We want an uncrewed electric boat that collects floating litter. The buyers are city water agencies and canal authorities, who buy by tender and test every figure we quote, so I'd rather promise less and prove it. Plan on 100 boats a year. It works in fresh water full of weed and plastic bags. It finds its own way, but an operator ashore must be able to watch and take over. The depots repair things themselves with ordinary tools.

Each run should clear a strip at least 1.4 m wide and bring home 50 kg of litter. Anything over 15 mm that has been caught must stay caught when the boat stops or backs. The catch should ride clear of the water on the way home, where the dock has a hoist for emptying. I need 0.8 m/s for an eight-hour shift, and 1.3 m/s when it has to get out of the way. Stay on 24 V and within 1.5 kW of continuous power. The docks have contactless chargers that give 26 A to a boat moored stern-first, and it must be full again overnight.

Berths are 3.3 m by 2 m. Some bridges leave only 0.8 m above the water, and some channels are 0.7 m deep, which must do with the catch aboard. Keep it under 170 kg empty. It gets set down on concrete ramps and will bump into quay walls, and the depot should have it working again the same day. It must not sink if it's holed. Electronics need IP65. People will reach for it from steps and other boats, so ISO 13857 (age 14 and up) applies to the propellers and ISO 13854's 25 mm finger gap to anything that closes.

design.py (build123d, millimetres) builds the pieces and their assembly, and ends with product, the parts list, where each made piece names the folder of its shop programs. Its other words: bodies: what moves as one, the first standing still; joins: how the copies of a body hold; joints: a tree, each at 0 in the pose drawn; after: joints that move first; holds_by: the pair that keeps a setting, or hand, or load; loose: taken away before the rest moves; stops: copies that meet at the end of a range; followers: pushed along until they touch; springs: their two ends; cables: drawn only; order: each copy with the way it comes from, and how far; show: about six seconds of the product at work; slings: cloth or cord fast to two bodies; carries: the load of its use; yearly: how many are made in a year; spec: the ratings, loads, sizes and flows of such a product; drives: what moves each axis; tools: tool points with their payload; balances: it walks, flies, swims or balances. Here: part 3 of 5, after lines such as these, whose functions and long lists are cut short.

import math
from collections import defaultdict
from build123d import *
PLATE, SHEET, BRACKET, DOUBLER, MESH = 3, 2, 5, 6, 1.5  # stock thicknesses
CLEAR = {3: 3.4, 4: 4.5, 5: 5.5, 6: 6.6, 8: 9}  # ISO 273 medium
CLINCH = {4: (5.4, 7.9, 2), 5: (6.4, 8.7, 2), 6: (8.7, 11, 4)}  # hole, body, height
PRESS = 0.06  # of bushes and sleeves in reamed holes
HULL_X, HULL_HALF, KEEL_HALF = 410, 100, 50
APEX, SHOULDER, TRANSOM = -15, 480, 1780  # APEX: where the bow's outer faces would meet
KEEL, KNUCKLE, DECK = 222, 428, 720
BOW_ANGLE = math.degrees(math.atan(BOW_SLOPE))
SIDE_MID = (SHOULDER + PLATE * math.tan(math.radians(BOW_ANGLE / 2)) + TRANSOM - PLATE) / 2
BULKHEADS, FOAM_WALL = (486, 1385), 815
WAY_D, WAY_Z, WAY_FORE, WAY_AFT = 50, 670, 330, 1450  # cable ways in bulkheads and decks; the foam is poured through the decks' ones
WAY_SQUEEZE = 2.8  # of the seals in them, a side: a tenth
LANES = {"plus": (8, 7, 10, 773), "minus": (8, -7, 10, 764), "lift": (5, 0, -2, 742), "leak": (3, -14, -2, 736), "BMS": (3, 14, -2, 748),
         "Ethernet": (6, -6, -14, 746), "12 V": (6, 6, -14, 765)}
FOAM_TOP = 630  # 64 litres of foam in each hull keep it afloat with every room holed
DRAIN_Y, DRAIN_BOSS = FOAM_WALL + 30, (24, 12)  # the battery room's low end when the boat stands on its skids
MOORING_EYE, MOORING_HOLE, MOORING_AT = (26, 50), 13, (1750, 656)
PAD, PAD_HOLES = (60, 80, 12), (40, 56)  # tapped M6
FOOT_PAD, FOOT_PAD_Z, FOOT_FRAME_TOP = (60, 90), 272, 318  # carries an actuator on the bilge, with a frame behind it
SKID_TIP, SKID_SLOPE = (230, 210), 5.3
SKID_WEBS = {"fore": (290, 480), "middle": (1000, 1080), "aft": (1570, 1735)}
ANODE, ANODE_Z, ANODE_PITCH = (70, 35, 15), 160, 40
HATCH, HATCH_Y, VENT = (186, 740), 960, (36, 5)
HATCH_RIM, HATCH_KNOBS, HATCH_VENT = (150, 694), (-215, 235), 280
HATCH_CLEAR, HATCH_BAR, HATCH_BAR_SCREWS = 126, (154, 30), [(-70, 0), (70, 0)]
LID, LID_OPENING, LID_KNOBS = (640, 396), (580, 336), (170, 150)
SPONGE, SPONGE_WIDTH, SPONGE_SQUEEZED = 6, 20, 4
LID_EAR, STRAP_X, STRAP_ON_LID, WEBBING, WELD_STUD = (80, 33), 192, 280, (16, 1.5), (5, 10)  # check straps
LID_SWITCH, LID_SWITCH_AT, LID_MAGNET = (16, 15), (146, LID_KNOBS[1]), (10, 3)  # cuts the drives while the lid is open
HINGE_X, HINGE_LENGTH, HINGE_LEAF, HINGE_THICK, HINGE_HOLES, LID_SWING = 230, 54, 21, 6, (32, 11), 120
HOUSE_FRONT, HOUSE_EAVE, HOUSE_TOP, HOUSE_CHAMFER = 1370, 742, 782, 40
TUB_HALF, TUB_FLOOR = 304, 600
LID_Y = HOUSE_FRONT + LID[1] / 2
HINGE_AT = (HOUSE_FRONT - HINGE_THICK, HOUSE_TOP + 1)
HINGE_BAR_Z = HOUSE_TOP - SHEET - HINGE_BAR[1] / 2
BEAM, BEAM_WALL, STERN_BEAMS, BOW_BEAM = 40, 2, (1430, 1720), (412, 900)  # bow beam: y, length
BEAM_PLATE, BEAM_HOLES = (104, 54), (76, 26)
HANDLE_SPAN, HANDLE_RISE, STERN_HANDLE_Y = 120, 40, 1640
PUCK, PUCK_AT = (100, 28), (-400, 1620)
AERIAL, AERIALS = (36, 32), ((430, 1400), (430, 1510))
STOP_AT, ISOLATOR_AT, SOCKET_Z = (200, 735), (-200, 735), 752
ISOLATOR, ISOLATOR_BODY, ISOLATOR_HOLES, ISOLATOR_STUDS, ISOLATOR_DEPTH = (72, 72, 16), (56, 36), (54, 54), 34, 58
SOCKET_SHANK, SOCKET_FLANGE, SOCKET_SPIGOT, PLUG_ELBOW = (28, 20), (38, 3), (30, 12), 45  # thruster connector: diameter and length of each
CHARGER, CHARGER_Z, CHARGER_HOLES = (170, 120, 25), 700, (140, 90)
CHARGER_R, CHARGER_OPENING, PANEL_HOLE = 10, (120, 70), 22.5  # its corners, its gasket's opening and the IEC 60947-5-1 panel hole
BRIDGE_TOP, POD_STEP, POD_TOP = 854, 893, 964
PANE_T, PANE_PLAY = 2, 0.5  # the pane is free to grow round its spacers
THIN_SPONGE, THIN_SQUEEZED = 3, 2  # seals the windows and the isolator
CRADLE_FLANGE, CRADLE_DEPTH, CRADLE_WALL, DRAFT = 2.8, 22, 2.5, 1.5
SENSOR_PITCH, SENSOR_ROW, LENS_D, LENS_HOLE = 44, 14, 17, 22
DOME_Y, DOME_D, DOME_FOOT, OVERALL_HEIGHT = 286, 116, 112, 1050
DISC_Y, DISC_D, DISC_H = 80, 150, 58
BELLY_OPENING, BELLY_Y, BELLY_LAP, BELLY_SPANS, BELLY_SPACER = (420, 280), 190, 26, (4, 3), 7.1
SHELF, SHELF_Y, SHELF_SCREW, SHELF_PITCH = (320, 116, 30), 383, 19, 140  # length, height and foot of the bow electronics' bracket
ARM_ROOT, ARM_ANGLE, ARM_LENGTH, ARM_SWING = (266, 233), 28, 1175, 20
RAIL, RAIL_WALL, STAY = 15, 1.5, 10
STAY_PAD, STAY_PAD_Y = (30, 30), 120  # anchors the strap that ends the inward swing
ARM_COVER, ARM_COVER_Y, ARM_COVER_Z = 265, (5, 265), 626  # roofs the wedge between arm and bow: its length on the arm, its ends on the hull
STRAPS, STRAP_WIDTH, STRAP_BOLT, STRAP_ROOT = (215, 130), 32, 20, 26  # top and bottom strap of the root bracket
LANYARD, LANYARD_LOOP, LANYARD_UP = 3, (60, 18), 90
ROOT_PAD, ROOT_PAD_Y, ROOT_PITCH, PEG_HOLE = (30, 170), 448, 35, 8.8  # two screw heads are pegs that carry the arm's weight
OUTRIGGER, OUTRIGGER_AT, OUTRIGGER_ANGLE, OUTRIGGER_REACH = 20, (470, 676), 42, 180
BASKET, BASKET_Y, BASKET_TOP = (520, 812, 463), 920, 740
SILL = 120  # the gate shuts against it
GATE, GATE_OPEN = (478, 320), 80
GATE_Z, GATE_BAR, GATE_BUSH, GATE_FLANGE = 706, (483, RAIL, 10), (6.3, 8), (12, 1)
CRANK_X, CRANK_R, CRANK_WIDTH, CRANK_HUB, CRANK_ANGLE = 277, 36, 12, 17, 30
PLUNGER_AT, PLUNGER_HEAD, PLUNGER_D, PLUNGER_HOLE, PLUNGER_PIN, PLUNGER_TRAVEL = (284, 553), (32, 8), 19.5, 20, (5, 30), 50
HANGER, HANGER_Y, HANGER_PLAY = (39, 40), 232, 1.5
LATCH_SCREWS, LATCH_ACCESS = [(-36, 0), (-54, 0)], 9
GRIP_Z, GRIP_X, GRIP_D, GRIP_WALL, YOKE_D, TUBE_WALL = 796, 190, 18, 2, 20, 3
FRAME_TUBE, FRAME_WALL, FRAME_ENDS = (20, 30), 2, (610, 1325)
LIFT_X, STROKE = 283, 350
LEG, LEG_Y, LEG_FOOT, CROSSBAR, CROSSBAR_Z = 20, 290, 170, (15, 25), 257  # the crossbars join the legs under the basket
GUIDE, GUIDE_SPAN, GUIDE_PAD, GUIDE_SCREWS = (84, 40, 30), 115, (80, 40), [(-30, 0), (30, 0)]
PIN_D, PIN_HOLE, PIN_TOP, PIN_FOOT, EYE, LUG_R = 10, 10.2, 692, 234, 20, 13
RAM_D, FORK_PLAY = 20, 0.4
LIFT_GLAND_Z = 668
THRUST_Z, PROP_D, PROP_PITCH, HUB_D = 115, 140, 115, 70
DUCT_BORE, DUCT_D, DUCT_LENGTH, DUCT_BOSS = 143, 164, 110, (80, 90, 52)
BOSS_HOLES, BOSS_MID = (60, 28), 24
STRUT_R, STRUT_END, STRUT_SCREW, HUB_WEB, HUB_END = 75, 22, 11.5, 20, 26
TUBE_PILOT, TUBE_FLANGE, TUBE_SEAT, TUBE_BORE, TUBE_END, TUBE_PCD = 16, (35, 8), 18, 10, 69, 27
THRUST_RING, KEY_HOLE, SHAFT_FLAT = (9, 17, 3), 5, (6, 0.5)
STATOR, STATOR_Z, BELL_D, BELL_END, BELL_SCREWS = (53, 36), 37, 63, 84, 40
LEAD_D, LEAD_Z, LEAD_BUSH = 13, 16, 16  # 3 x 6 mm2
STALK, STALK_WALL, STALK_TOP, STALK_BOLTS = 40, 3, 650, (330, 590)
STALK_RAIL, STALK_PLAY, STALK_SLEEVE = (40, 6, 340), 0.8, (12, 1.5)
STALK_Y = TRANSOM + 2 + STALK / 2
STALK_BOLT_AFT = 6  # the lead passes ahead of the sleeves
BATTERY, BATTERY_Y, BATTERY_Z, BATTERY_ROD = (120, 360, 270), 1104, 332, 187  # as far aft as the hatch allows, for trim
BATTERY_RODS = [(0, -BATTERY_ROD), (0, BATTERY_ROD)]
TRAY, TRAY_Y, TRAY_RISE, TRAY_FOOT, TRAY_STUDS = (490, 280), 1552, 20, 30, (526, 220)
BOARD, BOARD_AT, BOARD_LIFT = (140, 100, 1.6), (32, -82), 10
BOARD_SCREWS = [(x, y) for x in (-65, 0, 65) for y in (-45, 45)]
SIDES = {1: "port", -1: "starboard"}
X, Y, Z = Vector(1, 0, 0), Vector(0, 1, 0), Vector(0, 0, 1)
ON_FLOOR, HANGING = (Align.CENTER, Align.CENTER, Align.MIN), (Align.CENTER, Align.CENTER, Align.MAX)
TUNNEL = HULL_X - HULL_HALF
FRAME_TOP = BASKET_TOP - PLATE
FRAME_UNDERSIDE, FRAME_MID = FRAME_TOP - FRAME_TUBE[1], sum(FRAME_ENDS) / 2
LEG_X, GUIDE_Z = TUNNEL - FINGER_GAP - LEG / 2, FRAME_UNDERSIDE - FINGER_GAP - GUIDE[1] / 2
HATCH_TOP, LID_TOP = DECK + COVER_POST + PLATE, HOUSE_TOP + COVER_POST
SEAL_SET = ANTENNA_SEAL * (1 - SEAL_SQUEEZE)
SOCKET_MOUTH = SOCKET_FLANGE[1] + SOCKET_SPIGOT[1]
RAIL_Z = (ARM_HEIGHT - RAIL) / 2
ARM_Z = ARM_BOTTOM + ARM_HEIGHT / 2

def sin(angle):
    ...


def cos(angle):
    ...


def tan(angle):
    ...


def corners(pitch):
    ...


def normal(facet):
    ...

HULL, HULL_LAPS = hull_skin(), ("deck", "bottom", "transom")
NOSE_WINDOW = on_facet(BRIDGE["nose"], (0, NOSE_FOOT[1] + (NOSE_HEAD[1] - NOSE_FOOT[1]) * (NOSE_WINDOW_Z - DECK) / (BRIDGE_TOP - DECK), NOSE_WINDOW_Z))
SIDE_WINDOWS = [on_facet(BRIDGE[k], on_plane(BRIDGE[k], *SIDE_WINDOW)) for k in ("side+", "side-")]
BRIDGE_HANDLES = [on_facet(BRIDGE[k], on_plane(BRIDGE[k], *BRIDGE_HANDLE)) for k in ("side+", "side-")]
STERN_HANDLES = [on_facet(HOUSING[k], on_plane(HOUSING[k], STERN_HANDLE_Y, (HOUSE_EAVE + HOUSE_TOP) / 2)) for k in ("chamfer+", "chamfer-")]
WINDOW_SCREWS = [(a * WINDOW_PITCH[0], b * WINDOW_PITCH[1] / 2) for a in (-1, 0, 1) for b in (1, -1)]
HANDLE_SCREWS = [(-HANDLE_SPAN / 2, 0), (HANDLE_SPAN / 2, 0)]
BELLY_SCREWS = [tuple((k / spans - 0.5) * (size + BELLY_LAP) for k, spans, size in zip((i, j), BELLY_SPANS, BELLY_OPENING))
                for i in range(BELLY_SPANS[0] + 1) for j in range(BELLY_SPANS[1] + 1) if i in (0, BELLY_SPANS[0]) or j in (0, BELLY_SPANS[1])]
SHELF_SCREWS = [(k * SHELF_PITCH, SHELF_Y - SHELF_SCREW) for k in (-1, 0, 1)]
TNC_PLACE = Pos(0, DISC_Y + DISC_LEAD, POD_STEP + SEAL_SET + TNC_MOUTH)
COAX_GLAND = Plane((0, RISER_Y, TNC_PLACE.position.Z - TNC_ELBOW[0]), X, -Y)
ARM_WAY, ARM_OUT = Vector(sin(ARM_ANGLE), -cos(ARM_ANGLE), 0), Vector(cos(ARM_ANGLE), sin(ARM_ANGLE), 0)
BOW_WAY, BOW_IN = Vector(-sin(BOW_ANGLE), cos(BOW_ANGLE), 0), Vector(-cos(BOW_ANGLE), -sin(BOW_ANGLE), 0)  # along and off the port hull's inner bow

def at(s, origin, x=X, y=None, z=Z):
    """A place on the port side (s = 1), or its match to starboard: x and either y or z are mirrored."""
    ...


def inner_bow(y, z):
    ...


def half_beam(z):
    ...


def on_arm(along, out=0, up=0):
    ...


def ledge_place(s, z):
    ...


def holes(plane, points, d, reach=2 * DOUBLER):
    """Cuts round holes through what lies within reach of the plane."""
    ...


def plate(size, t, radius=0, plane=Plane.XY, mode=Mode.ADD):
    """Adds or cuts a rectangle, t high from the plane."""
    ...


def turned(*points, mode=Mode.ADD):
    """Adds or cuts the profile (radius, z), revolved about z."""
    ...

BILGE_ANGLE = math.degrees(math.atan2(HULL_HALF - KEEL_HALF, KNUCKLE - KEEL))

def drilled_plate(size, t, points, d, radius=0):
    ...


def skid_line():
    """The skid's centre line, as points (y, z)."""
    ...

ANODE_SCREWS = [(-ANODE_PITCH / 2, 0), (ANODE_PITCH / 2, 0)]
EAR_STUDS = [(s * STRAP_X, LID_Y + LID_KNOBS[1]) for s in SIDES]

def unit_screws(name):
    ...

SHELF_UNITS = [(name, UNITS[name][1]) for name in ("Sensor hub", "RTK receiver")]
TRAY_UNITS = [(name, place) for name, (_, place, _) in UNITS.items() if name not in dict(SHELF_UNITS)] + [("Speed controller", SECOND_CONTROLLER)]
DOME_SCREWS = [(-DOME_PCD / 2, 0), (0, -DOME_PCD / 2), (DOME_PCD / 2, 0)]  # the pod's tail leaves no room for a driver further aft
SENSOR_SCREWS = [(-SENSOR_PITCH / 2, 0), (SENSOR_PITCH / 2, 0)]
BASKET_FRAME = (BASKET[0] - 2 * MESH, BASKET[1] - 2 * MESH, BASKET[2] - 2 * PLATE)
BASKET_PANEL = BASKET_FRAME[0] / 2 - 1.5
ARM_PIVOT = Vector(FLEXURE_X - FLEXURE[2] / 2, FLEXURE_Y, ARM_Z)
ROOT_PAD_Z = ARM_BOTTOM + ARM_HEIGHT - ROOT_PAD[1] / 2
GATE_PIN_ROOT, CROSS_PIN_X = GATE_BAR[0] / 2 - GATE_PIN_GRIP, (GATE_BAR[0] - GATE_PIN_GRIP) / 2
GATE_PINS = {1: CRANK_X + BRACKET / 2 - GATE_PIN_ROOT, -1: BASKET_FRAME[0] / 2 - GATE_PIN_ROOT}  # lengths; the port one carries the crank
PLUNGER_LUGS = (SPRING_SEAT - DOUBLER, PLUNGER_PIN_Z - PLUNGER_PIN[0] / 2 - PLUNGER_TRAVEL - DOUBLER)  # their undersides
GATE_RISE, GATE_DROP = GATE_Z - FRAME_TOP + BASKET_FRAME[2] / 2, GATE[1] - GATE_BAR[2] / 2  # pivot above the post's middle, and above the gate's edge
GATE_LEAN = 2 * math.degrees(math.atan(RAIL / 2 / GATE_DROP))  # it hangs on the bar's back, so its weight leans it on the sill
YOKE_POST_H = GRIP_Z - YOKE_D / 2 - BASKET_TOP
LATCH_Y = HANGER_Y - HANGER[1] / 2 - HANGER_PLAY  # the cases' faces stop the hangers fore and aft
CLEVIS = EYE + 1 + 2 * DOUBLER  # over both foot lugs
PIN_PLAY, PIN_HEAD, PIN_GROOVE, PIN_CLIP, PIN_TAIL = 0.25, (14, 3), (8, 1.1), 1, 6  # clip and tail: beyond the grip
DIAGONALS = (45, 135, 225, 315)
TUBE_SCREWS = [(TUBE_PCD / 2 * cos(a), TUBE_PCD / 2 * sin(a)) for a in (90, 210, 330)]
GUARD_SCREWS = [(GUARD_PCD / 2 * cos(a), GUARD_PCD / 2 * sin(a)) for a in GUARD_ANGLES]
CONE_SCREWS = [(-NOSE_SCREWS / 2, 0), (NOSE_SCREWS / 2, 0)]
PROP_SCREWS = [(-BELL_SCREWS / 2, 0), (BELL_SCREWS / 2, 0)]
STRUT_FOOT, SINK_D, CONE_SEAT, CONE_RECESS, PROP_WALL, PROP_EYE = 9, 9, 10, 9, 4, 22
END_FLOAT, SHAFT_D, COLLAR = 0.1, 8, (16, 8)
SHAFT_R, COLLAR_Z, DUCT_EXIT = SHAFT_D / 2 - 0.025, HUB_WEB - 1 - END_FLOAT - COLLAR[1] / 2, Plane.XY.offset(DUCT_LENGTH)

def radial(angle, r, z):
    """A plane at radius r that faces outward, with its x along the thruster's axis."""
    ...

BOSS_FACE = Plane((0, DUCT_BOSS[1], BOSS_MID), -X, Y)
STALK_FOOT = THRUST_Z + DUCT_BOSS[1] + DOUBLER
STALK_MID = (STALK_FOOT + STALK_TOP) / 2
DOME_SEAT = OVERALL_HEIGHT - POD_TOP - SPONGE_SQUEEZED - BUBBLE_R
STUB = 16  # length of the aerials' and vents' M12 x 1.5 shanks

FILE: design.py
def make_isolator():
    with BuildPart() as part:
        plate(ISOLATOR[:2], ISOLATOR[2], 8)
        turned((0, 0), (26, 0), (24, ISOLATOR[2] + 8), (0, ISOLATOR[2] + 8))
        plate((10, 44), ISOLATOR[2] + 22, 4)
        Cylinder(ISOLATOR_BODY[0] / 2, ISOLATOR_BODY[1], align=HANGING)
        for a in (1, -1):  # M8 studs with their lugs and nuts
            with Locations((a * ISOLATOR_STUDS / 2, 0)):
                Cylinder(4, ISOLATOR_DEPTH, align=HANGING)
                Cylinder(8.5, ISOLATOR_DEPTH - 4, align=HANGING)
        holes(Plane.XY, corners(ISOLATOR_HOLES), 5, 13)
    return part.part


def make_thruster_socket():
    with BuildPart() as part:
        Cylinder(SOCKET_SHANK[0] / 2, SOCKET_SHANK[1], align=HANGING)
        Cylinder(SOCKET_FLANGE[0] / 2, SOCKET_FLANGE[1], align=ON_FLOOR)
        Cylinder(SOCKET_SPIGOT[0] / 2, SOCKET_MOUTH, align=ON_FLOOR)
    return part.part


def make_thruster_plug():  # about its socket's seat; the lead leaves along y
    with BuildPart() as part:
        ring, r, start = SOCKET_FLANGE[0] / 2, SOCKET_SPIGOT[0] / 2, SOCKET_FLANGE[1] + 2
        turned((0, SOCKET_MOUTH), (r, SOCKET_MOUTH), (r, start), (ring, start), (ring, start + 18), (r, start + 18), (r, PLUG_ELBOW + r), (0, PLUG_ELBOW + r))
        fillet(part.edges().sort_by(Axis.Z)[-1], 2)
        with Locations(Plane((0, 0, PLUG_ELBOW), X, Y)):
            Cylinder(12, PLUG_ELBOW, align=ON_FLOOR)
    return part.part


def make_charging_receiver():
    with BuildPart() as part:
        plate(CHARGER[:2], CHARGER[2], CHARGER_R)
        fillet(part.faces().sort_by(Axis.Z)[-1].edges(), 4)
        Cylinder(10, STUB, align=HANGING)
        holes(Plane.XY, corners(CHARGER_HOLES), 5, 13)
    return part.part


def make_handle():
    with BuildPart() as part:
        x = HANDLE_SPAN / 2
        with BuildLine(Plane.XZ) as line:
            FilletPolyline((-x, 0), (-x, HANDLE_RISE - 6), (x, HANDLE_RISE - 6), (x, 0), radius=14)
        with BuildSketch(Plane((-x, 0, 0))):
            SlotOverall(22, 12, 90)
        sweep(path=line.line)
        holes(Plane.XY, HANDLE_SCREWS, 6, 14)
    return part.part


def make_hinge_leaf(moving):
    way, middle = (1 if moving else -1), HINGE_LENGTH / 3
    with BuildPart() as part:
        with BuildSketch(Plane.YZ):
            Circle(HINGE_THICK - 1)
            Polygon(*[(y, way * z) for y, z in ((0, 0), (HINGE_THICK - 1, 0), (HINGE_THICK, 6), (HINGE_THICK, HINGE_LEAF), (0, HINGE_LEAF))][::way], align=None)
        extrude(amount=HINGE_LENGTH / 2, both=True)
        for x in ((-middle, middle) if moving else (0,)):
            holes(Plane.YZ.offset(x), [(0, 0)], 2 * HINGE_THICK - 1.6, middle / 2 + 0.05)
        Cylinder(2.05 if moving else 2, HINGE_LENGTH, rotation=(0, 90, 0), mode=Mode.SUBTRACT if moving else Mode.ADD)
        holes(Plane.XZ, [(a * HINGE_HOLES[0] / 2, way * HINGE_HOLES[1]) for a in (1, -1)], CLEAR[4])
    return part.part


KNOB_STUD = 14


def make_knob():
    with BuildPart() as part:
        Cylinder(15, 12, align=ON_FLOOR)
        chamfer(part.edges().sort_by(Axis.Z)[-1], 1.5)
        with PolarLocations(16.5, 12):
            Cylinder(2.5, 12, align=ON_FLOOR, mode=Mode.SUBTRACT)
        Cylinder(3, KNOB_STUD, align=HANGING)
    return part.part

def make_cable_seal(lanes):
    """A rubber plug for a cable way, slit to a snug hole for each lead."""
    with BuildPart() as part:
        r = WAY_D / 2 + WAY_SQUEEZE
        turned((0, -12), (WAY_D / 2 - 1, -12), (r, -6), (r, 0), (r + 3, 0), (r + 3, 2), (0, 2))
        for d, out, up, _ in (LANES[lane] for lane in lanes):
            holes(Plane.XY, [(out, up)], d)
    return part.part


def make_foam(fore, aft):
    """Closed-cell foam, poured into a room of the hull."""
    with BuildPart() as part:
        plate((2 * HULL_HALF, aft - fore), FOAM_TOP - KEEL - PLATE, 0, Plane((0, (fore + aft) / 2, KEEL + PLATE)))
        for name in ("bow+", "bow-", "forefoot+", "forefoot-", "side+", "side-", "bilge+", "bilge-"):
            split(bisect_by=Plane(HULL[name][0], z_dir=-normal(HULL[name])).offset(PLATE + 0.1))
    return part.part


def make_leak_probe():
    with BuildPart() as part:
        plate((24, 40), 12, 3)
    return part.part


def make_tube_plug(d, wall):
    with BuildPart() as part:
        r = d / 2 - wall
        barbs = [point for z in (-12, -8, -4) for point in ((r - 0.3, z), (r + 0.5, z + 3), (r + 0.5, z + 4))]
        turned((0, -12), *barbs, (d / 2, 0), (d / 2, 2), (d / 2 - 1, 3), (0, 3))
    return part.part


def make_lead_bush():
    with BuildPart() as part:
        r = LEAD_BUSH / 2 + 0.4
        turned((0, -3), (r - 1, -3), (r + 0.5, 0), (r, 0), (r, DOUBLER), (0, DOUBLER))
        Hole(LEAD_D / 2)
    return part.part


def make_lens_grommet():  # squeezed by a fifth between lens and pane
    with BuildPart() as part:
        bore, r = LENS_D / 2 - 0.3, LENS_HOLE / 2 + 0.3
        turned((bore, -1.5), (r, -1.5), (r + 0.7, 0), (r, 0), (r, PANE_T), (r + 1.5, PANE_T), (r + 1.5, PANE_T + 1.5), (bore, PANE_T + 1.5))
    return part.part


def make_check_strap():  # about the hinge; it lies folded under the lid, and is taut at the end of the swing
    ear, low, high = EAR_STUDS[0][1] - HINGE_AT[0], HOUSE_TOP - HINGE_AT[1], LID_TOP - SHEET - HINGE_AT[1]
    (width, t), gap = WEBBING, high - low
    taut = (Vector(0, STRAP_ON_LID, high).rotate(Axis.X, LID_SWING) - Vector(0, ear, low)).length
    bight = (ear + STRAP_ON_LID + math.pi * (gap - t) / 2 - taut) / 2
    with BuildPart() as part:
        with BuildSketch(Plane((0, bight, low + gap / 2), Y, X)):
            Circle(gap / 2)
            Circle(gap / 2 - t, mode=Mode.SUBTRACT)
            Rectangle(gap, gap, align=(Align.MIN, Align.CENTER), mode=Mode.SUBTRACT)
            for stud, way in ((ear, -1), (STRAP_ON_LID, 1)):
                with Locations((0, way * (gap - t) / 2)):
                    Rectangle(stud + 10 - bight, t, align=(Align.MIN, Align.CENTER))
        extrude(amount=width / 2, both=True)
        for stud, z in ((ear, low), (STRAP_ON_LID, high)):
            holes(Plane.XY.offset(z), [(0, stud)], CLEAR[5], t)
    return part.part


STAY_ON_ARM, STAY_ON_HULL = on_arm(STRAPS[0] - STRAP_BOLT, RAIL / 2, RAIL_Z), inner_bow(STAY_PAD_Y, ARM_Z + RAIL_Z) + BOW_IN * PAD[2]


def make_arm_stay():  # about its eyelet on the arm; it lies in a loop behind the top rail, and is taut at the end of the inward swing
    (width, t), half = WEBBING, (ARM_ANGLE - BOW_ANGLE) / 2
    anchor, pivot = STAY_ON_HULL - STAY_ON_ARM, ARM_PIVOT + Z * RAIL_Z - STAY_ON_ARM
    taut = (pivot - pivot.rotate(Axis.Z, -ARM_SWING) - anchor).length
    apex = ARM_WAY * (anchor.dot(BOW_IN) / ARM_WAY.dot(BOW_IN))  # where the faces of rail and pad would meet
    leg = (taut + apex.length + (anchor - apex).length) / (2 + tan(half) * math.radians(180 + 2 * half))
    r, aft = leg * tan(half), (BOW_WAY - ARM_WAY).normalized()
    centre = apex - ARM_WAY * leg + ARM_OUT * r
    with BuildPart() as part:
        with BuildSketch():
            with BuildLine():
                for inset in (0, t):
                    bight = ThreePointArc(*[centre + way * (r - inset) for way in (-ARM_OUT, aft, -BOW_IN)])
                    Line(ARM_WAY * 10 + ARM_OUT * inset, bight @ 0)
                    Line(anchor - BOW_WAY * 10 + BOW_IN * inset, bight @ 1)
                for end, way in ((ARM_WAY * 10, ARM_OUT), (anchor - BOW_WAY * 10, BOW_IN)):
                    Line(end, end + way * t)
            make_face()
        extrude(amount=width / 2, both=True)
        for eyelet, way in ((Vector(), ARM_OUT), (anchor, BOW_IN)):
            holes(Plane(eyelet, Z, way), [(0, 0)], CLEAR[5], 2 * t)
    return part.part


def make_lanyard():  # a slack loop through both splice uprights; its knot is left off
    with BuildPart() as part:
        with BuildSketch(Plane((0, LANYARD_LOOP[1] / 2, 0)), mode=Mode.PRIVATE) as loop:
            SlotOverall(*LANYARD_LOOP)
        with BuildSketch(Plane.YZ):
            Circle(LANYARD / 2)
        sweep(path=loop.sketch.wire())
    return part.part


def make_gate_bush():
    with BuildPart() as part:
        bore, r, (flange, thick) = GATE_BUSH[0] / 2, (GATE_BUSH[1] + PRESS) / 2, GATE_FLANGE
        turned((bore, -RAIL), (r - 0.3, -RAIL), (r, 0.5 - RAIL), (r, 0), (flange / 2, 0), (flange / 2, thick), (bore, thick))
    return part.part


def make_cable_clip():
    with BuildPart() as part:
        plate((24, 24), 1.5, 2)
        plate((8, 24), 19)
        plate((8, 20), 15.5, 0, Plane.XY.offset(1.5), Mode.SUBTRACT)
    return part.part


def make_anode():
    return drilled_plate(ANODE[:2], ANODE[2], ANODE_SCREWS, CLEAR[6], 12)


# ---------------------------------------------------------------- standard parts
def hexagon(flats, height, z=0, mode=Mode.ADD):
    with BuildSketch(Plane.XY.offset(z)) as outline:
        RegularPolygon(flats / 2, 6, major_radius=False)
    extrude(outline.sketch, height, mode=mode)


def make_cap_screw(d, length):
    head, key = {3: (5.5, 2.5), 5: (8.5, 4), 6: (10, 5), 8: (13, 6)}[d]
    with BuildPart() as part:
        turned((0, -length), (d / 2, -length), (d / 2, 0), (head / 2, 0), (head / 2, 0.9 * d), (head / 2 - 0.1 * d, d), (0, d))
        hexagon(key, -0.55 * d, d, Mode.SUBTRACT)
    return part.part


def make_button_screw(d, length):
    head, key = {3: (5.7, 2), 4: (7.6, 2.5), 5: (9.5, 3), 6: (10.5, 4)}[d]
    with BuildPart() as part:
        with BuildSketch(Plane.XZ):
            with BuildLine():
                Polyline((0.6 * key, 0.55 * d), (0, 0.55 * d), (0, -length), (d / 2, -length), (d / 2, 0), (head / 2, 0), (head / 2, 0.1 * d))
                RadiusArc((0.6 * key, 0.55 * d), (head / 2, 0.1 * d), 0.7 * d)
            make_face()
        revolve(axis=Axis.Z)
        hexagon(key, -0.33 * d, 0.55 * d, Mode.SUBTRACT)
    return part.part


def make_flange_screw():  # ISO 7380-2 M6 x 20; the flange spreads its load on the acetal
    with BuildPart() as part:
        add(make_button_screw(6, 20))
        Cylinder(6.8, 1.2, align=ON_FLOOR)
    return part.part


def make_sunk_screw(d, length):
    with BuildPart() as part:
        turned((0, -length), (d / 2, -length), (d / 2, -0.62 * d), (1.12 * d, 0), (0, 0))
        hexagon(2.5, -0.45 * d, 0, Mode.SUBTRACT)
    return part.part


def make_bolt(d, length, flats, head):
    with BuildPart() as part:
        hexagon(flats, head)
        Cylinder(d / 2, length, align=HANGING)
    return part.part


def make_nut(d, flats, high, collar=0):
    with BuildPart() as part:
        hexagon(flats, high)
        if collar:
            turned((0, high), (0.47 * flats, high), (0.4 * flats, high + collar), (0, high + collar))
        Hole(d / 2)
    return part.part


def make_ring(bore, d, high, align=ON_FLOOR):
    with BuildPart() as part:
        Cylinder(d / 2, high, align=align)
        if bore:
            Hole(bore / 2)
    return part.part


def make_clinch_nut(d):
    hole, body, high = CLINCH[d]
    with BuildPart() as part:
        turned((d / 2, -0.9), (hole / 2, -0.9), (hole / 2, 0), (body / 2, 0), (body / 2, high), (d / 2, high))
    return part.part


def make_e_clip():
    with BuildPart() as part:
        with BuildSketch():
            Circle(8)
            Circle(4, mode=Mode.SUBTRACT)
            Rectangle(8, 6.6, align=(Align.MIN, Align.CENTER), mode=Mode.SUBTRACT)
        extrude(amount=1)
    return part.part


def make_gland(d, flats, high, bore):
    with BuildPart() as part:
        cap = 0.56 * flats
        turned((0, -8), (d / 2, -8), (d / 2, 5.5), (cap, 5.5), (cap, high - 6), (d / 2, high), (0, high))
        hexagon(flats, 3.5)
        Hole(bore / 2)
    return part.part


# ---------------------------------------------------------------- places, joins and order of assembly
PLACES, BODIES, JOINS = defaultdict(list), defaultdict(list, boat=[]), []


class Stage:
    """A sub-assembly. Putting a copy records its place, its body, its joins and its step."""

    def __init__(self, name, body="boat", origin=Location()):
        self.name, self.body, self.origin, self.steps = name, body, origin, []

    def step(self, names, way, travel, path):
        turn = lambda v: [round(c, 5) for c in (self.origin * Pos(Vector(v))).position - self.origin.position]
        move = {"path": [turn(v) for v in path]} if path else {"from": turn(way), "travel": travel}
        self.steps.append({"put": names, **(move if any("put" in s for s in self.steps) else {})})

    def put(self, piece, *places, way=None, travel=40, path=None, body=None, **joins):
        """Copies come along their own z, unless a way or a path is given."""
        names = []
        for place in places or [Location()]:
            PLACES[piece].append(self.origin * place)
            names.append(f"{piece}-{len(PLACES[piece])}")
            JOINS.extend([names[-1], other, kind] for kind, others in joins.items() for other in others)
        BODIES[body or self.body] += names
        self.step(names, Plane(place).z_dir if way is None else way, travel, path)
        return names

    def put_unit(self, fixed, moving, way):
        """Both parts of a bought unit go in together; each is given as piece, place and body."""
        names = [self.put(piece, place, way=way, body=body)[0] for piece, place, body in (fixed, moving)]
        self.steps[-2:] = [{**self.steps[-1], "put": names}]

    def mount(self, group, way=Z, travel=100, path=None):
        self.steps.append({"group": group.name, "steps": group.steps})
        self.step(["@" + group.name], way, travel, path)


FLIP = Rot(180, 0, 0)


def over(place, points, z=0):
    """Places at the points, z above the place's plane and facing the same way."""
    return [Location(place) * Pos(x, y, z) for x, y in points]


def under(place, points, z=0):
    return [p * FLIP for p in over(place, points, z)]


def weld(these, those):
    JOINS.extend([a, b, "weld"] for a in these for b in those)


HERE = [(0, 0)]
BACK_WALL = Plane((0, TRANSOM, 0), X, Y)  # its y runs down


def on_back(x, z, out=0):
    return BACK_WALL.location * Pos(x, -z, out)


def on_tunnel(s, y, z):
    return at(s, (TUNNEL, y, z), Y, z=-X)


def root_pad_place(s):
    return at(s, inner_bow(ROOT_PAD_Y, ROOT_PAD_Z), BOW_WAY, z=BOW_IN)


def stay_pad_place(s):
    return at(s, STAY_ON_HULL - BOW_IN * PAD[2], BOW_WAY, z=BOW_IN)


AFT_SEALS, FORE_SEALS = {1: "Port cable seal", -1: "Starboard cable seal"}, {1: "Blank seal", -1: "Bow cable seal"}
GUIDES_Y, BEAM_PAD_Z = (BASKET_Y - LEG_Y, BASKET_Y + LEG_Y), TUB_FLOOR - BEAM_PLATE[1] / 2
GUIDES = [(y, z) for y in GUIDES_Y for z in (GUIDE_Z, GUIDE_Z - GUIDE_SPAN)]
LATCHES = {f"{side} {end} latch": (s, a) for s, side in SIDES.items() for a, end in ((-1, "fore"), (1, "aft"))}
LUGS_Y = [BASKET_Y + a * (CLEVIS - DOUBLER) / 2 for a in (1, -1)]
PROBE_Y, CLIPS_Y, PROBE_RUN, TRUNK_RUN = DRAIN_Y + 36, (700, 950, 1200), 703, WAY_Z + LANES["Ethernet"][2]
NYLON = {3: (3.2, 7, 0.5), 5: (5.3, 10, 1), 6: (6.4, 12, 1.6)}  # sealing washers: bore, outside, thickness


def sealed_screws(stage, d, length, places, **move):
    stage.put(f"Sealing washer M{d}", *places, **move)
    stage.put(f"Button screw M{d}x{length}", *[place * Pos(0, 0, NYLON[d][2]) for place in places], **move)


def build_hull(s):  # all welds are TIG; the bulkheads are welded all round from the open ends, which transom and bows then close
    hull, h = Stage(f"{SIDES[s]} hull"), Pos(s * HULL_X, 0, 0)
    facing = lambda way: h if way > 0 else h * Pos(0, 2 * SIDE_MID, 0) * Rot(0, 0, 180)
    bottom = hull.put("Bottom plate", h)
    hull.put("Drain boss", h * Pos(0, DRAIN_Y, KEEL + PLATE), weld=bottom)
    bulkheads = hull.put("Bulkhead", *[h * Pos(0, y, 0) for y in BULKHEADS], weld=bottom)
    walls = bulkheads + hull.put("Foam wall", h * Pos(0, FOAM_WALL, 0), weld=bottom)
    walls += hull.put("Foot frame", h * Pos(0, BASKET_Y - PLATE / 2, 0), weld=bottom)
    bearers = hull.put("Battery bearer", *[h * Pos(0, BATTERY_Y + a * BATTERY[1] / 3, 0) for a in (1, -1)], weld=bottom)
    tray_place = h * Pos(0, BATTERY_Y, BATTERY_Z)
    shelf = Stage(f"{SIDES[s]} battery tray")
    tray = shelf.put("Battery tray", tray_place)
    shelf.put("Clinch nut M6", *under(tray_place, BATTERY_RODS, -PLATE), press=tray)
    hull.mount(shelf)
    weld(tray, bearers)
    inner = hull.put("Tunnel panel", facing(-s), way=-s * X, travel=100, weld=bottom + walls + bearers)
    outer = hull.put("Side panel", facing(s), way=s * X, travel=100, weld=bottom + walls)
    lid = Stage(f"{SIDES[s]} deck")
    deck = lid.put("Deck", h)
    lid.put("Clinch nut M4", *[p for y in HATCH_KNOBS for p in under(h * Pos(0, HATCH_Y + y, DECK), HATCH_BAR_SCREWS, -PLATE)], press=deck)
    hull.mount(lid)
    weld(deck, inner + outer + bulkheads)
    transom = hull.put("Transom", h, way=Y, weld=bottom + inner + outer + deck)
    inner_bow_panel = hull.put(f"{SIDES[s].title()} inner bow panel", h, way=-s * X, travel=150, weld=bottom + inner + deck)
    hull.put(f"{SIDES[s].title()} bow panel", h, way=s * X, travel=150, weld=bottom + outer + inner_bow_panel + deck)
    half = hull.put("Hatch coaming", h * Pos(0, HATCH_Y, DECK), weld=deck)
    hull.put("Hatch coaming", h * Pos(0, HATCH_Y, DECK) * Rot(0, 0, 180), weld=deck + half)
    hull.put("Bridge ledge", ledge_place(s, DECK - DOUBLER), way=-s * X, travel=100, weld=inner_bow_panel + deck)
    hull.put("Root pad", root_pad_place(s), weld=inner_bow_panel)
    hull.put("Stay pad", stay_pad_place(s), weld=inner_bow_panel)
    hull.put("Arm cover", at(s, (0, 0, ARM_COVER_Z + PLATE / 2), X, Y), way=-s * X, travel=100, weld=inner_bow_panel)
    hull.put("Mooring eye", at(s, (HULL_X + HULL_HALF, *MOORING_AT), X, Z), way=s * X, weld=outer)
    hull.put("Guide pad", *[on_tunnel(s, y, z) for y, z in GUIDES], weld=inner)
    if s > 0:
        hull.put("Plunger lug", *[Pos(*PLUNGER_AT, z) for z in PLUNGER_LUGS], way=-X, weld=inner)
    hull.put("Beam pad", *[on_tunnel(s, y, BEAM_PAD_Z) for y in STERN_BEAMS], weld=inner)
    pad = hull.put("Foot pad", at(s, (HULL_X - half_beam(FOOT_PAD_Z), BASKET_Y, FOOT_PAD_Z), Y, z=(-cos(BILGE_ANGLE), 0, -sin(BILGE_ANGLE))), weld=inner)
    hull.put("Foot lug", *[at(s, (LIFT_X, y, PIN_FOOT), X, Z) for y in LUGS_Y], way=-s * X, travel=100, weld=pad)
    hull.put("Mount pad", on_back(s * OUTRIGGER_AT[0], OUTRIGGER_AT[1]), weld=transom)
    for a in (1, -1):
        hull.put("Stalk rail", h * at(a, ((STALK + STALK_PLAY) / 2, TRANSOM + STALK_RAIL[0] / 2, sum(STALK_BOLTS) / 2), Y, z=X), way=Y, weld=transom)
    doubler = hull.put("Keel doubler", h * Pos(0, sum(SKID_WEBS["aft"]) / 2, KEEL - DOUBLER), way=-Z, weld=bottom)
    webs = [hull.put(f"{which.title()} skid web", h, way=-Z, weld=doubler if which == "aft" else bottom)[0] for which in SKID_WEBS]
    skid = hull.put("Skid", h, way=-Z, travel=250, weld=webs)

    hull.put("Skid plug", h * Plane((0, *SKID_TIP), X, (0, -cos(SKID_SLOPE), sin(SKID_SLOPE))).location, press=skid)
    hull.put("Skid plug", h * Plane((0, *skid_line()[-1]), X, Y).location, press=skid)
    hull.put("Drain plug", h * Pos(0, DRAIN_Y, KEEL) * FLIP, path=[Z * -17, X * 80])
    anode = h * Plane((DOUBLER / 2, sum(SKID_WEBS["aft"]) / 2, ANODE_Z), Y, X).location
    hull.put("Anode", anode)
    hull.put("Cap screw M6x30", *over(anode, ANODE_SCREWS, ANODE[2]))
    hull.put("Lock nut M6", *under(anode, ANODE_SCREWS, -DOUBLER))
    for foam in ("Bow foam", "Middle foam", "Stern foam"):
        poured = hull.put(foam, h, glue=bottom)
        hull.steps[-1] = {"put": poured, "in_place": "poured"}
    for y, way, bulkhead, seal in zip((BULKHEADS[0] + PLATE, BULKHEADS[1]), (1, -1), bulkheads, (FORE_SEALS[s], AFT_SEALS[s])):
        reach = HATCH_Y - way * (HATCH_RIM[1] / 2 - 30) - y
        hull.put(seal, h * Plane((0, y, WAY_Z), X * -way, Y * way).location, path=[Y * reach, Z * 120], press=[bulkhead])
    hull.put("Leak probe", h * Pos(0, PROBE_Y, KEEL + PLATE), travel=550, glue=bottom)
    clips = [(-1, y, PROBE_RUN, inner) for y in CLIPS_Y[1:]] + [(1, y, TRUNK_RUN, outer) for y in CLIPS_Y if s < 0]
    for out, y, z, panel in clips:
        hull.put("Cable clip", at(s, (HULL_X + out * (HULL_HALF - PLATE), y, z), Y, z=-out * X), path=[X * (-s * out * 90), Z * 120], glue=panel)
    gland = on_tunnel(s, SIDE_MID, LIFT_GLAND_Z)
    hull.put("Gland M12", gland)
    hull.put("Thin nut M12", *under(gland, HERE, -PLATE), path=[s * X * HULL_HALF, Z * 120])
    return hull


LID_SWITCH_PLACE = Pos(0, LID_Y, HOUSE_TOP) * Pos(*LID_SWITCH_AT)


def build_housing():
    house = Stage("stern housing")
    floor = Stage("tub")
    tub = floor.put("Housing tub")
    floor.put("Stud", *over(Pos(0, TRAY_Y, TUB_FLOOR), corners(TRAY_STUDS)), way=-Z, press=tub)
    house.mount(floor)
    for y in STERN_BEAMS:
        cross = Stage(f"stern beam at {y}")
        beam = cross.put("Stern beam", Pos(0, y, TUB_FLOOR - BEAM / 2))
        for s in SIDES:
            cross.put("Beam plate", on_tunnel(s, y, BEAM_PAD_Z) * Pos(0, 0, PAD[2]), way=s * X, weld=beam)
        house.mount(cross, -Z)
        weld(beam, tub)
    front = house.put("Housing front", way=-Y, weld=tub)
    bar = house.put("Hinge bar", at(1, (0, HOUSE_FRONT + SHEET + PAD[2], HINGE_BAR_Z), X, Z), way=Y, weld=front)
    back = house.put("Housing back", way=Y, weld=tub)
    house.put("Charger backing", on_back(0, CHARGER_Z, -SHEET) * FLIP, weld=back)
    top = Stage("hood")
    hood = top.put("Housing hood")
    top.put("Cover post", *[Pos(s * LID_KNOBS[0], LID_Y + LID_KNOBS[1], HOUSE_TOP - SHEET) for s in SIDES], way=-Z, press=hood)
    top.put("Stud", *over(Plane.XY, EAR_STUDS, HOUSE_TOP - SHEET), way=-Z, press=hood)
    for plane in STERN_HANDLES:
        top.put("Handle backing", *under(plane, HERE, -SHEET), weld=hood)
    house.mount(top)
    weld(hood, tub + front + back + bar)
    half = house.put("Lid coaming", Pos(0, LID_Y, HOUSE_TOP), weld=hood)
    house.put("Lid coaming", Pos(0, LID_Y, HOUSE_TOP) * Rot(0, 0, 180), weld=hood + half)

    for plane in STERN_HANDLES:
        house.put("Handle", plane.location)
        sealed_screws(house, 6, 20, under(plane, HANDLE_SCREWS, -SHEET - DOUBLER), travel=90)
    for piece, points in (("Puck antenna", [PUCK_AT]), ("Aerial", AERIALS)):
        house.put(piece, *over(Plane.XY, points, HOUSE_TOP))
        house.put("Thin nut M12", *under(Plane.XY, points, HOUSE_TOP - SHEET), travel=80)
    house.put("Stop button", on_back(*STOP_AT), travel=60)
    house.put("Panel nut", on_back(*STOP_AT, -SHEET) * FLIP, path=[-Y * 100, Z * 120])
    house.put("Isolator gasket", on_back(*ISOLATOR_AT))
    house.put("Isolator spacer", *over(on_back(*ISOLATOR_AT), corners(ISOLATOR_HOLES)))
    house.put("Isolator", on_back(*ISOLATOR_AT, THIN_SQUEEZED), travel=80)
    house.put("Button screw M5x12", *under(on_back(*ISOLATOR_AT), corners(ISOLATOR_HOLES), -SHEET), path=[-Y * 100, Z * 200])
    charger = on_back(0, CHARGER_Z)
    house.put("Charger gasket", charger)
    house.put("Spacer M5", *over(charger, corners(CHARGER_HOLES)))
    house.put("Charging receiver", charger * Pos(0, 0, SPONGE_SQUEEZED))
    house.put("Button screw M5x20", *under(charger, corners(CHARGER_HOLES), -SHEET - DOUBLER), path=[-Y * 100, Z * 200])
    house.put("Lid switch", LID_SWITCH_PLACE)
    house.put("Thin nut M12", *under(LID_SWITCH_PLACE, HERE, -SHEET), path=[Z * -20, -Y * 60, Z * 100])
    for s in SIDES:
        house.put("Thruster socket", on_back(s * HULL_X, SOCKET_Z))
        house.put("Socket nut", on_back(s * HULL_X, SOCKET_Z, -SHEET) * FLIP, path=[-Y * 100, -s * X * 200, Z * 120])
    return house


TRAY_PLACE = Pos(0, TRAY_Y, TUB_FLOOR + SHEET + TRAY_RISE)
BOARD_PLACE = TRAY_PLACE * Pos(*BOARD_AT, BOARD_LIFT - SHEET)
BELLY_PLACE = Pos(0, BELLY_Y, DECK - SPONGE_SQUEEZED)
SHELF_PLACE = Plane((0, SHELF_Y, DECK + SHEET + PLATE + SHELF[1] / 2), X, -Y).location


def load(stage, place, units, t):
    for name, point in units:
        stage.put(name, place * Pos(*point), travel=80)
        stage.put("Button screw M4x10", *under(place * Pos(*point), unit_screws(name), -t))


def build_shelf():
    stage = Stage("bow electronics")
    shelf = stage.put("Sensor shelf", SHELF_PLACE)
    stage.put("Clinch nut M5", *over(Plane.XY, SHELF_SCREWS, DECK + SHEET + PLATE), press=shelf)
    load(stage, SHELF_PLACE, SHELF_UNITS, PLATE)
    return stage


def build_tray():
    stage = Stage("electronics")
    tray = stage.put("Electronics tray", TRAY_PLACE)
    stage.put("Board standoff", *over(BOARD_PLACE, BOARD_SCREWS, -BOARD_LIFT), way=-Z, press=tray)
    stage.put("Control board", BOARD_PLACE)
    stage.put("Button screw M3x8", *over(BOARD_PLACE, BOARD_SCREWS, BOARD[2]))
    load(stage, TRAY_PLACE, TRAY_UNITS, SHEET)
    return stage


CRADLE_SET = SHEET + THIN_SQUEEZED + PANE_T  # its face behind the skin
SENSORS = [(NOSE_WINDOW, "Nose pane", {"Radar": SENSOR_ROW, "Litter camera": -SENSOR_ROW})] + [(w, "Side pane", {"Radar": SENSOR_ROW}) for w in SIDE_WINDOWS]


def by_belly(plane, inward=15):
    """The way out of the bridge: off the wall, to the middle, and down through the floor."""
    first = plane.z_dir * -inward
    there = plane.origin + first
    return [first, Vector(-there.X, BELLY_Y - there.Y, 0), Z * -250]


def build_bridge():
    bridge = Stage("bridge")
    floor = bridge.put("Bridge floor")
    bridge.put("Belly spacer", *under(Pos(0, BELLY_Y, DECK + SHEET), BELLY_SCREWS), way=Z, press=floor)
    for s in SIDES:
        bridge.put("Bridge doubler", ledge_place(s, DECK + SHEET), weld=floor)
    bridge.put("Bow beam", Pos(0, BOW_BEAM[0], DECK + SHEET + BEAM / 2), weld=floor)
    roof = Stage("bridge roof")
    top = roof.put("Bridge top", weld=floor)
    for plane in BRIDGE_HANDLES:
        roof.put("Handle backing", *under(plane, HERE, -SHEET), weld=top)
    bridge.mount(roof, travel=150)
    bows = [bridge.put(f"{side.title()} bridge bow", way=-Y, travel=150, weld=floor + top)[0] for side in SIDES.values()]
    foot = bridge.put("Pod foot", weld=top)
    pod = Stage("pod")
    spine = pod.put("Pod spine", weld=floor + bows)
    pod.put("Dome backing", Pos(0, DOME_Y, POD_TOP - SHEET - DOUBLER), way=-Z, weld=spine)
    tail = pod.put("Pod tail", way=-Z, weld=spine + foot)
    for s, side in SIDES.items():
        pod.put(f"{side.title()} pod cheek", way=s * X, weld=spine + tail + top + foot)
    bridge.mount(pod, Vector(0, -1, 2).normalized(), 250)

    for k, (window, pane, sensors) in enumerate(SENSORS, 1):
        bridge.put("Window gasket", *over(window, HERE, -SHEET - THIN_SPONGE), path=by_belly(window))
        bridge.put("Window spacer", *over(window, WINDOW_SCREWS, -CRADLE_SET), path=by_belly(window))
        glass = bridge.put(pane, *over(window, HERE, -CRADLE_SET), path=by_belly(window))
        if "Litter camera" in sensors:
            bridge.put("Lens grommet", *over(window, [(0, sensors["Litter camera"])], -CRADLE_SET), snap=glass)
        eye = Stage(f"sensor cradle {k}", origin=window.offset(-CRADLE_SET).location)
        cradle = eye.put("Sensor cradle")
        eye.put("Insert M3", *over(Plane.XY, WINDOW_SCREWS), press=cradle)
        for sensor, row in sensors.items():
            eye.put(sensor, Pos(0, row, -CRADLE_DEPTH))
            eye.put("Button screw M3x8", *under(Pos(0, row, -CRADLE_DEPTH), SENSOR_SCREWS, -CRADLE_WALL))
        bridge.mount(eye, path=by_belly(window))
        sealed_screws(bridge, 3, 12, over(window, WINDOW_SCREWS))
    for plane in BRIDGE_HANDLES:
        bridge.put("Handle", plane.location)
        sealed_screws(bridge, 6, 20, under(plane, HANDLE_SCREWS, -SHEET - DOUBLER), path=by_belly(plane, 25))
    bridge.put("Gland M12", COAX_GLAND.location)
    bridge.put("Thin nut M12", *under(COAX_GLAND, HERE, -SHEET), path=[Y * 20, Z * -220])
    bridge.put("Antenna gasket", Pos(0, DISC_Y, POD_STEP))
    disc = Stage("disc antenna")
    disc.put("Disc antenna", Pos(0, DISC_Y, POD_STEP + SEAL_SET))
    disc.put("Antenna plug", TNC_PLACE, way=-Z)
    bridge.mount(disc)
    bridge.put("Antenna bolt", Pos(0, DISC_Y, POD_STEP - SHEET) * FLIP, travel=220)
    crown = Pos(0, DOME_Y, POD_TOP)
    bridge.put("Dome gasket", crown)
    bridge.put("Spacer M4", *over(crown, DOME_SCREWS))
    dome = Stage("dome camera")
    dome.put("Dome camera", crown * Pos(0, 0, SPONGE_SQUEEZED))
    dome.put("Camera bubble", crown * Pos(0, 0, SPONGE_SQUEEZED + DOME_SEAT))
    bridge.mount(dome)
    bridge.put("Button screw M4x20", *under(crown, DOME_SCREWS, -SHEET - DOUBLER), travel=280)
    return bridge


def thruster_place(s):
    return Plane((s * HULL_X, STALK_Y - BOSS_MID, THRUST_Z), -X, Y).location

def build_thruster(s):
    spinning = f"{SIDES[s]} propeller"
    motor = Stage(f"{SIDES[s]} motor", origin=thruster_place(s))
    tube = motor.put("Bearing tube")
    motor.put("Sleeve bearing", Pos(0, 0, TUBE_END), press=tube)
    motor.put("Shaft bearing", Pos(0, 0, HUB_WEB) * FLIP, press=tube)
    motor.put("Stator", travel=60, glue=tube)
    motor.put("Thrust seat", Pos(0, 0, TUBE_END), glue=tube)
    motor.put("Strut hub", way=-Z)
    motor.put("Cap screw M3x12", *under(Plane.XY, TUBE_SCREWS, HUB_WEB))
    bell = Stage(f"{SIDES[s]} rotor", spinning, thruster_place(s))
    bell.put("Thrust runner", Pos(0, 0, TUBE_END + THRUST_RING[2] + END_FLOAT), way=-Z, travel=90, glue=bell.put("Rotor"))
    motor.mount(bell)
    motor.put("Shaft collar", Pos(0, 0, COLLAR_Z) * Rot(0, 0, 180), way=-Z, body=spinning)
    motor.put("Set screw", radial(270, SHAFT_R - SHAFT_FLAT[1] + 5, COLLAR_Z).location, body=spinning)
    motor.put(f"{SIDES[s].title()} propeller", travel=80, body=spinning)
    motor.put("Button screw M4x10", *over(Plane.XY, PROP_SCREWS, BELL_END + PROP_WALL), body=spinning)

    stalk = Stage(f"{SIDES[s]} stalk")
    foot_place = Pos(s * HULL_X, STALK_Y, STALK_FOOT - DOUBLER)
    foot = stalk.put("Stalk foot", foot_place)
    leg = stalk.put("Stalk", at(1, (s * HULL_X, STALK_Y, STALK_MID), Z, z=X), way=Z, weld=foot)
    stalk.put("Stalk sleeve", *[Pos(s * HULL_X, STALK_Y + STALK_BOLT_AFT, z) for z in STALK_BOLTS], way=X, travel=50, weld=leg)
    stalk.put("Lead bush", foot_place * Pos(0, LEAD_Z - BOSS_MID, DOUBLER) * FLIP, press=foot)

    unit = Stage(f"{SIDES[s]} thruster", origin=thruster_place(s))
    unit.put("Duct")
    unit.mount(motor, -Z)
    for angle in DIAGONALS:
        unit.put("Sunk screw M4x16", radial(angle, DUCT_D / 2 - 0.02, STRUT_SCREW).location)
    unit.put("Nose cone", way=-Z)
    unit.put("Button screw M4x20", *under(Plane.XY, CONE_SCREWS, -CONE_SEAT), travel=70)
    unit.put("Weed guard", way=-Z, travel=70)
    unit.put("Button screw M3x8", *under(Plane.XY, GUARD_SCREWS, -SHEET))
    tail = Stage(f"{SIDES[s]} exit guard", origin=thruster_place(s) * DUCT_EXIT.offset(SHEET).location)
    tail.put("Exit guard")
    tail.put("Nose cone", FLIP, way=Z)
    tail.put("Button screw M4x20", *over(Plane.XY, CONE_SCREWS, CONE_SEAT), travel=70)
    tail.put("Lock nut M4", *under(Plane.XY, CONE_SCREWS, -SHEET))
    unit.mount(tail)
    unit.put("Button screw M3x8", *over(DUCT_EXIT, GUARD_SCREWS, SHEET))
    unit.mount(stalk, Y)
    unit.put("Cap screw M5x16", *over(BOSS_FACE, corners(BOSS_HOLES), DOUBLER))
    return unit


def fit_pin(stage, piece, s, z, grip):
    pin = at(s, (LIFT_X, BASKET_Y - grip / 2, z), X, z=Y)
    stage.put(piece, pin, way=-Y, travel=50)
    stage.put("E-clip", pin * Pos(0, 0, grip + PIN_CLIP + 0.05), way=-s * X)


def latch_place(s, a):
    return at(s, (LEG_X, BASKET_Y + a * LATCH_Y, FRAME_TOP), Y * a)


def build_lift():
    lift = Stage("lift frame", "lift")
    crossbars = lift.put("Lift crossbar", *[Pos(0, y, CROSSBAR_Z) for y in GUIDES_Y])
    for s in SIDES:
        legs = [lift.put("Lift leg", at(s, (LEG_X, y, (FRAME_UNDERSIDE + LEG_FOOT) / 2), Z, z=X), weld=[crossbar])[0] for y, crossbar in zip(GUIDES_Y, crossbars)]
        rail = lift.put("Lift rail", at(s, (LEG_X, FRAME_MID, FRAME_TOP - FRAME_TUBE[1] / 2), Y), weld=legs)
        lift.put("Head lug", at(s, (LIFT_X, BASKET_Y, PIN_TOP), X, Z), way=s * X, weld=rail)
    for name, (s, a) in LATCHES.items():
        latch = latch_place(s, a)
        lift.put_unit(("Latch case", latch, "lift"), ("Latch bolt", latch, name), Z)
        lift.put("Button screw M4x10", *under(latch, LATCH_SCREWS, -FRAME_WALL))
    for s in SIDES:  # rods uppermost: their sliding seals stay above the water, and only static seals lie under it
        upright = lambda z: Pos(s * LIFT_X, BASKET_Y, z) * Rot(0, 180, 0)
        lift.put_unit(("Actuator case", upright(PIN_FOOT), "boat"), ("Actuator rod", upright(PIN_TOP), "lift"), -Z)
        fit_pin(lift, "Head pin", s, PIN_TOP, RAM_D)
    return lift


def build_basket():
    basket = Stage("basket", "basket", Pos(0, BASKET_Y, 0))
    x, y = ((v - RAIL) / 2 for v in BASKET_FRAME[:2])
    low, high = FRAME_TOP - BASKET_FRAME[2] + RAIL / 2, FRAME_TOP - RAIL / 2
    middle, skin = (low + high) / 2, (RAIL + MESH) / 2
    keels = basket.put("Basket rail", *[at(s, (x, 0, low), Y) for s in SIDES])
    frames = [k * y / 3 for k in (-3, -1, 1, 3)]
    bearers = basket.put("Basket crossbar", *[Pos(0, frame, low) for frame in frames], weld=keels)
    posts = [basket.put("Gate post", at(s, (x, frames[0], middle), Z, z=X), way=Z, weld=[keel])
             + basket.put("Basket upright", *[at(s, (x, frame, middle), Z, z=X) for frame in frames[1:]], way=Z, weld=[keel]) for s, keel in zip(SIDES, keels)]
    stern_post = basket.put("Basket upright", at(1, (0, y, middle), Z, z=Y), way=Z, weld=bearers[-1:])
    rims = [basket.put("Basket rail", at(s, (x, 0, high), Y), weld=row)[0] for s, row in zip(SIDES, posts)]
    ends = basket.put("Basket crossbar", Pos(0, -y, high), Pos(0, y, high), weld=rims)
    weld(stern_post, ends[1:])
    for k, bay in enumerate(frame + y / 3 for frame in frames[:-1]):
        basket.put("Basket floor", Pos(0, bay, low - (RAIL + PLATE) / 2), way=-Z, weld=keels + bearers[k:k + 2])
        for s, keel, rim, row in zip(SIDES, keels, rims, posts):
            basket.put("Basket wall", at(s, (x + skin, bay, middle), Z, z=X), weld=[keel, rim] + row[k:k + 2])
    for s, row in zip(SIDES, posts):
        basket.put("Basket wall", at(s, (BASKET_PANEL / 2 + 0.5, y + skin, middle), Z, z=Y), weld=[bearers[-1], ends[1], row[-1]] + stern_post)
    basket.put("Basket sill", at(1, (0, -y - skin, low - 4.5 + SILL / 2), X, z=-Y), weld=[bearers[0], posts[0][0], posts[1][0]])
    stubs = defaultdict(list)
    for s, rim in zip(SIDES, rims):
        for a in (-1, 1):
            hanger = basket.put("Hanger", at(s, (x + (HANGER[0] - RAIL) / 2 - 3, a * HANGER_Y, FRAME_TOP)), weld=[rim])
            stubs[a] += basket.put("Yoke post", at(s, (x, a * HANGER_Y, BASKET_TOP + YOKE_POST_H / 2), Z, z=X), way=Z, weld=hanger)
    yokes = basket.put("Yoke", Pos(0, -HANGER_Y, GRIP_Z), weld=stubs[-1])
    grips = basket.put("Grip", *[at(s, (GRIP_X, 0, GRIP_Z), Y, z=X) for s in SIDES], way=Y, weld=yokes)
    yokes = yokes + basket.put("Yoke", Pos(0, HANGER_Y, GRIP_Z), way=Y, weld=stubs[1] + grips)
    for a, yoke in zip((-1, 1), yokes):
        for s in SIDES:
            basket.put("Tube plug", at(s, (BASKET[0] / 2, a * HANGER_Y, GRIP_Z), Z, z=X), press=[yoke])
    for s, row in zip(SIDES, posts):
        basket.put("Gate bush", at(s, (x - RAIL / 2, -y, GATE_Z), Z, z=-X), press=row[:1])
    pivot = Pos(0, -y, GATE_Z) * Rot(GATE_OPEN - GATE_LEAN, 0, 0)
    gate = Stage("gate", "gate", basket.origin * pivot)
    bar = gate.put("Gate bar")
    gate.put("Basket gate", at(1, (0, skin, GATE[1] / 2 - GATE_DROP), X, z=Y), weld=bar)
    basket.mount(gate, -Y, 400)
    pin_place = lambda s: pivot * at(s, (GATE_PIN_ROOT + GATE_PINS[s] / 2, 0, 0))
    basket.put("Gate pin", pin_place(-1), way=-X, body="gate")
    crank = Stage("gate crank", "gate", basket.origin)
    pin = crank.put("Crank pin", pin_place(1))
    crank.put("Gate crank", at(1, (CRANK_X, -y, GATE_Z), (0, cos(CRANK_ANGLE), sin(CRANK_ANGLE)), z=X), weld=pin)
    basket.mount(crank, X, 60)
    basket.put("Cross pin", *over(pivot, [(s * CROSS_PIN_X, 0) for s in SIDES], -GATE_BAR[2] / 2), body="gate", press=bar)
    return basket
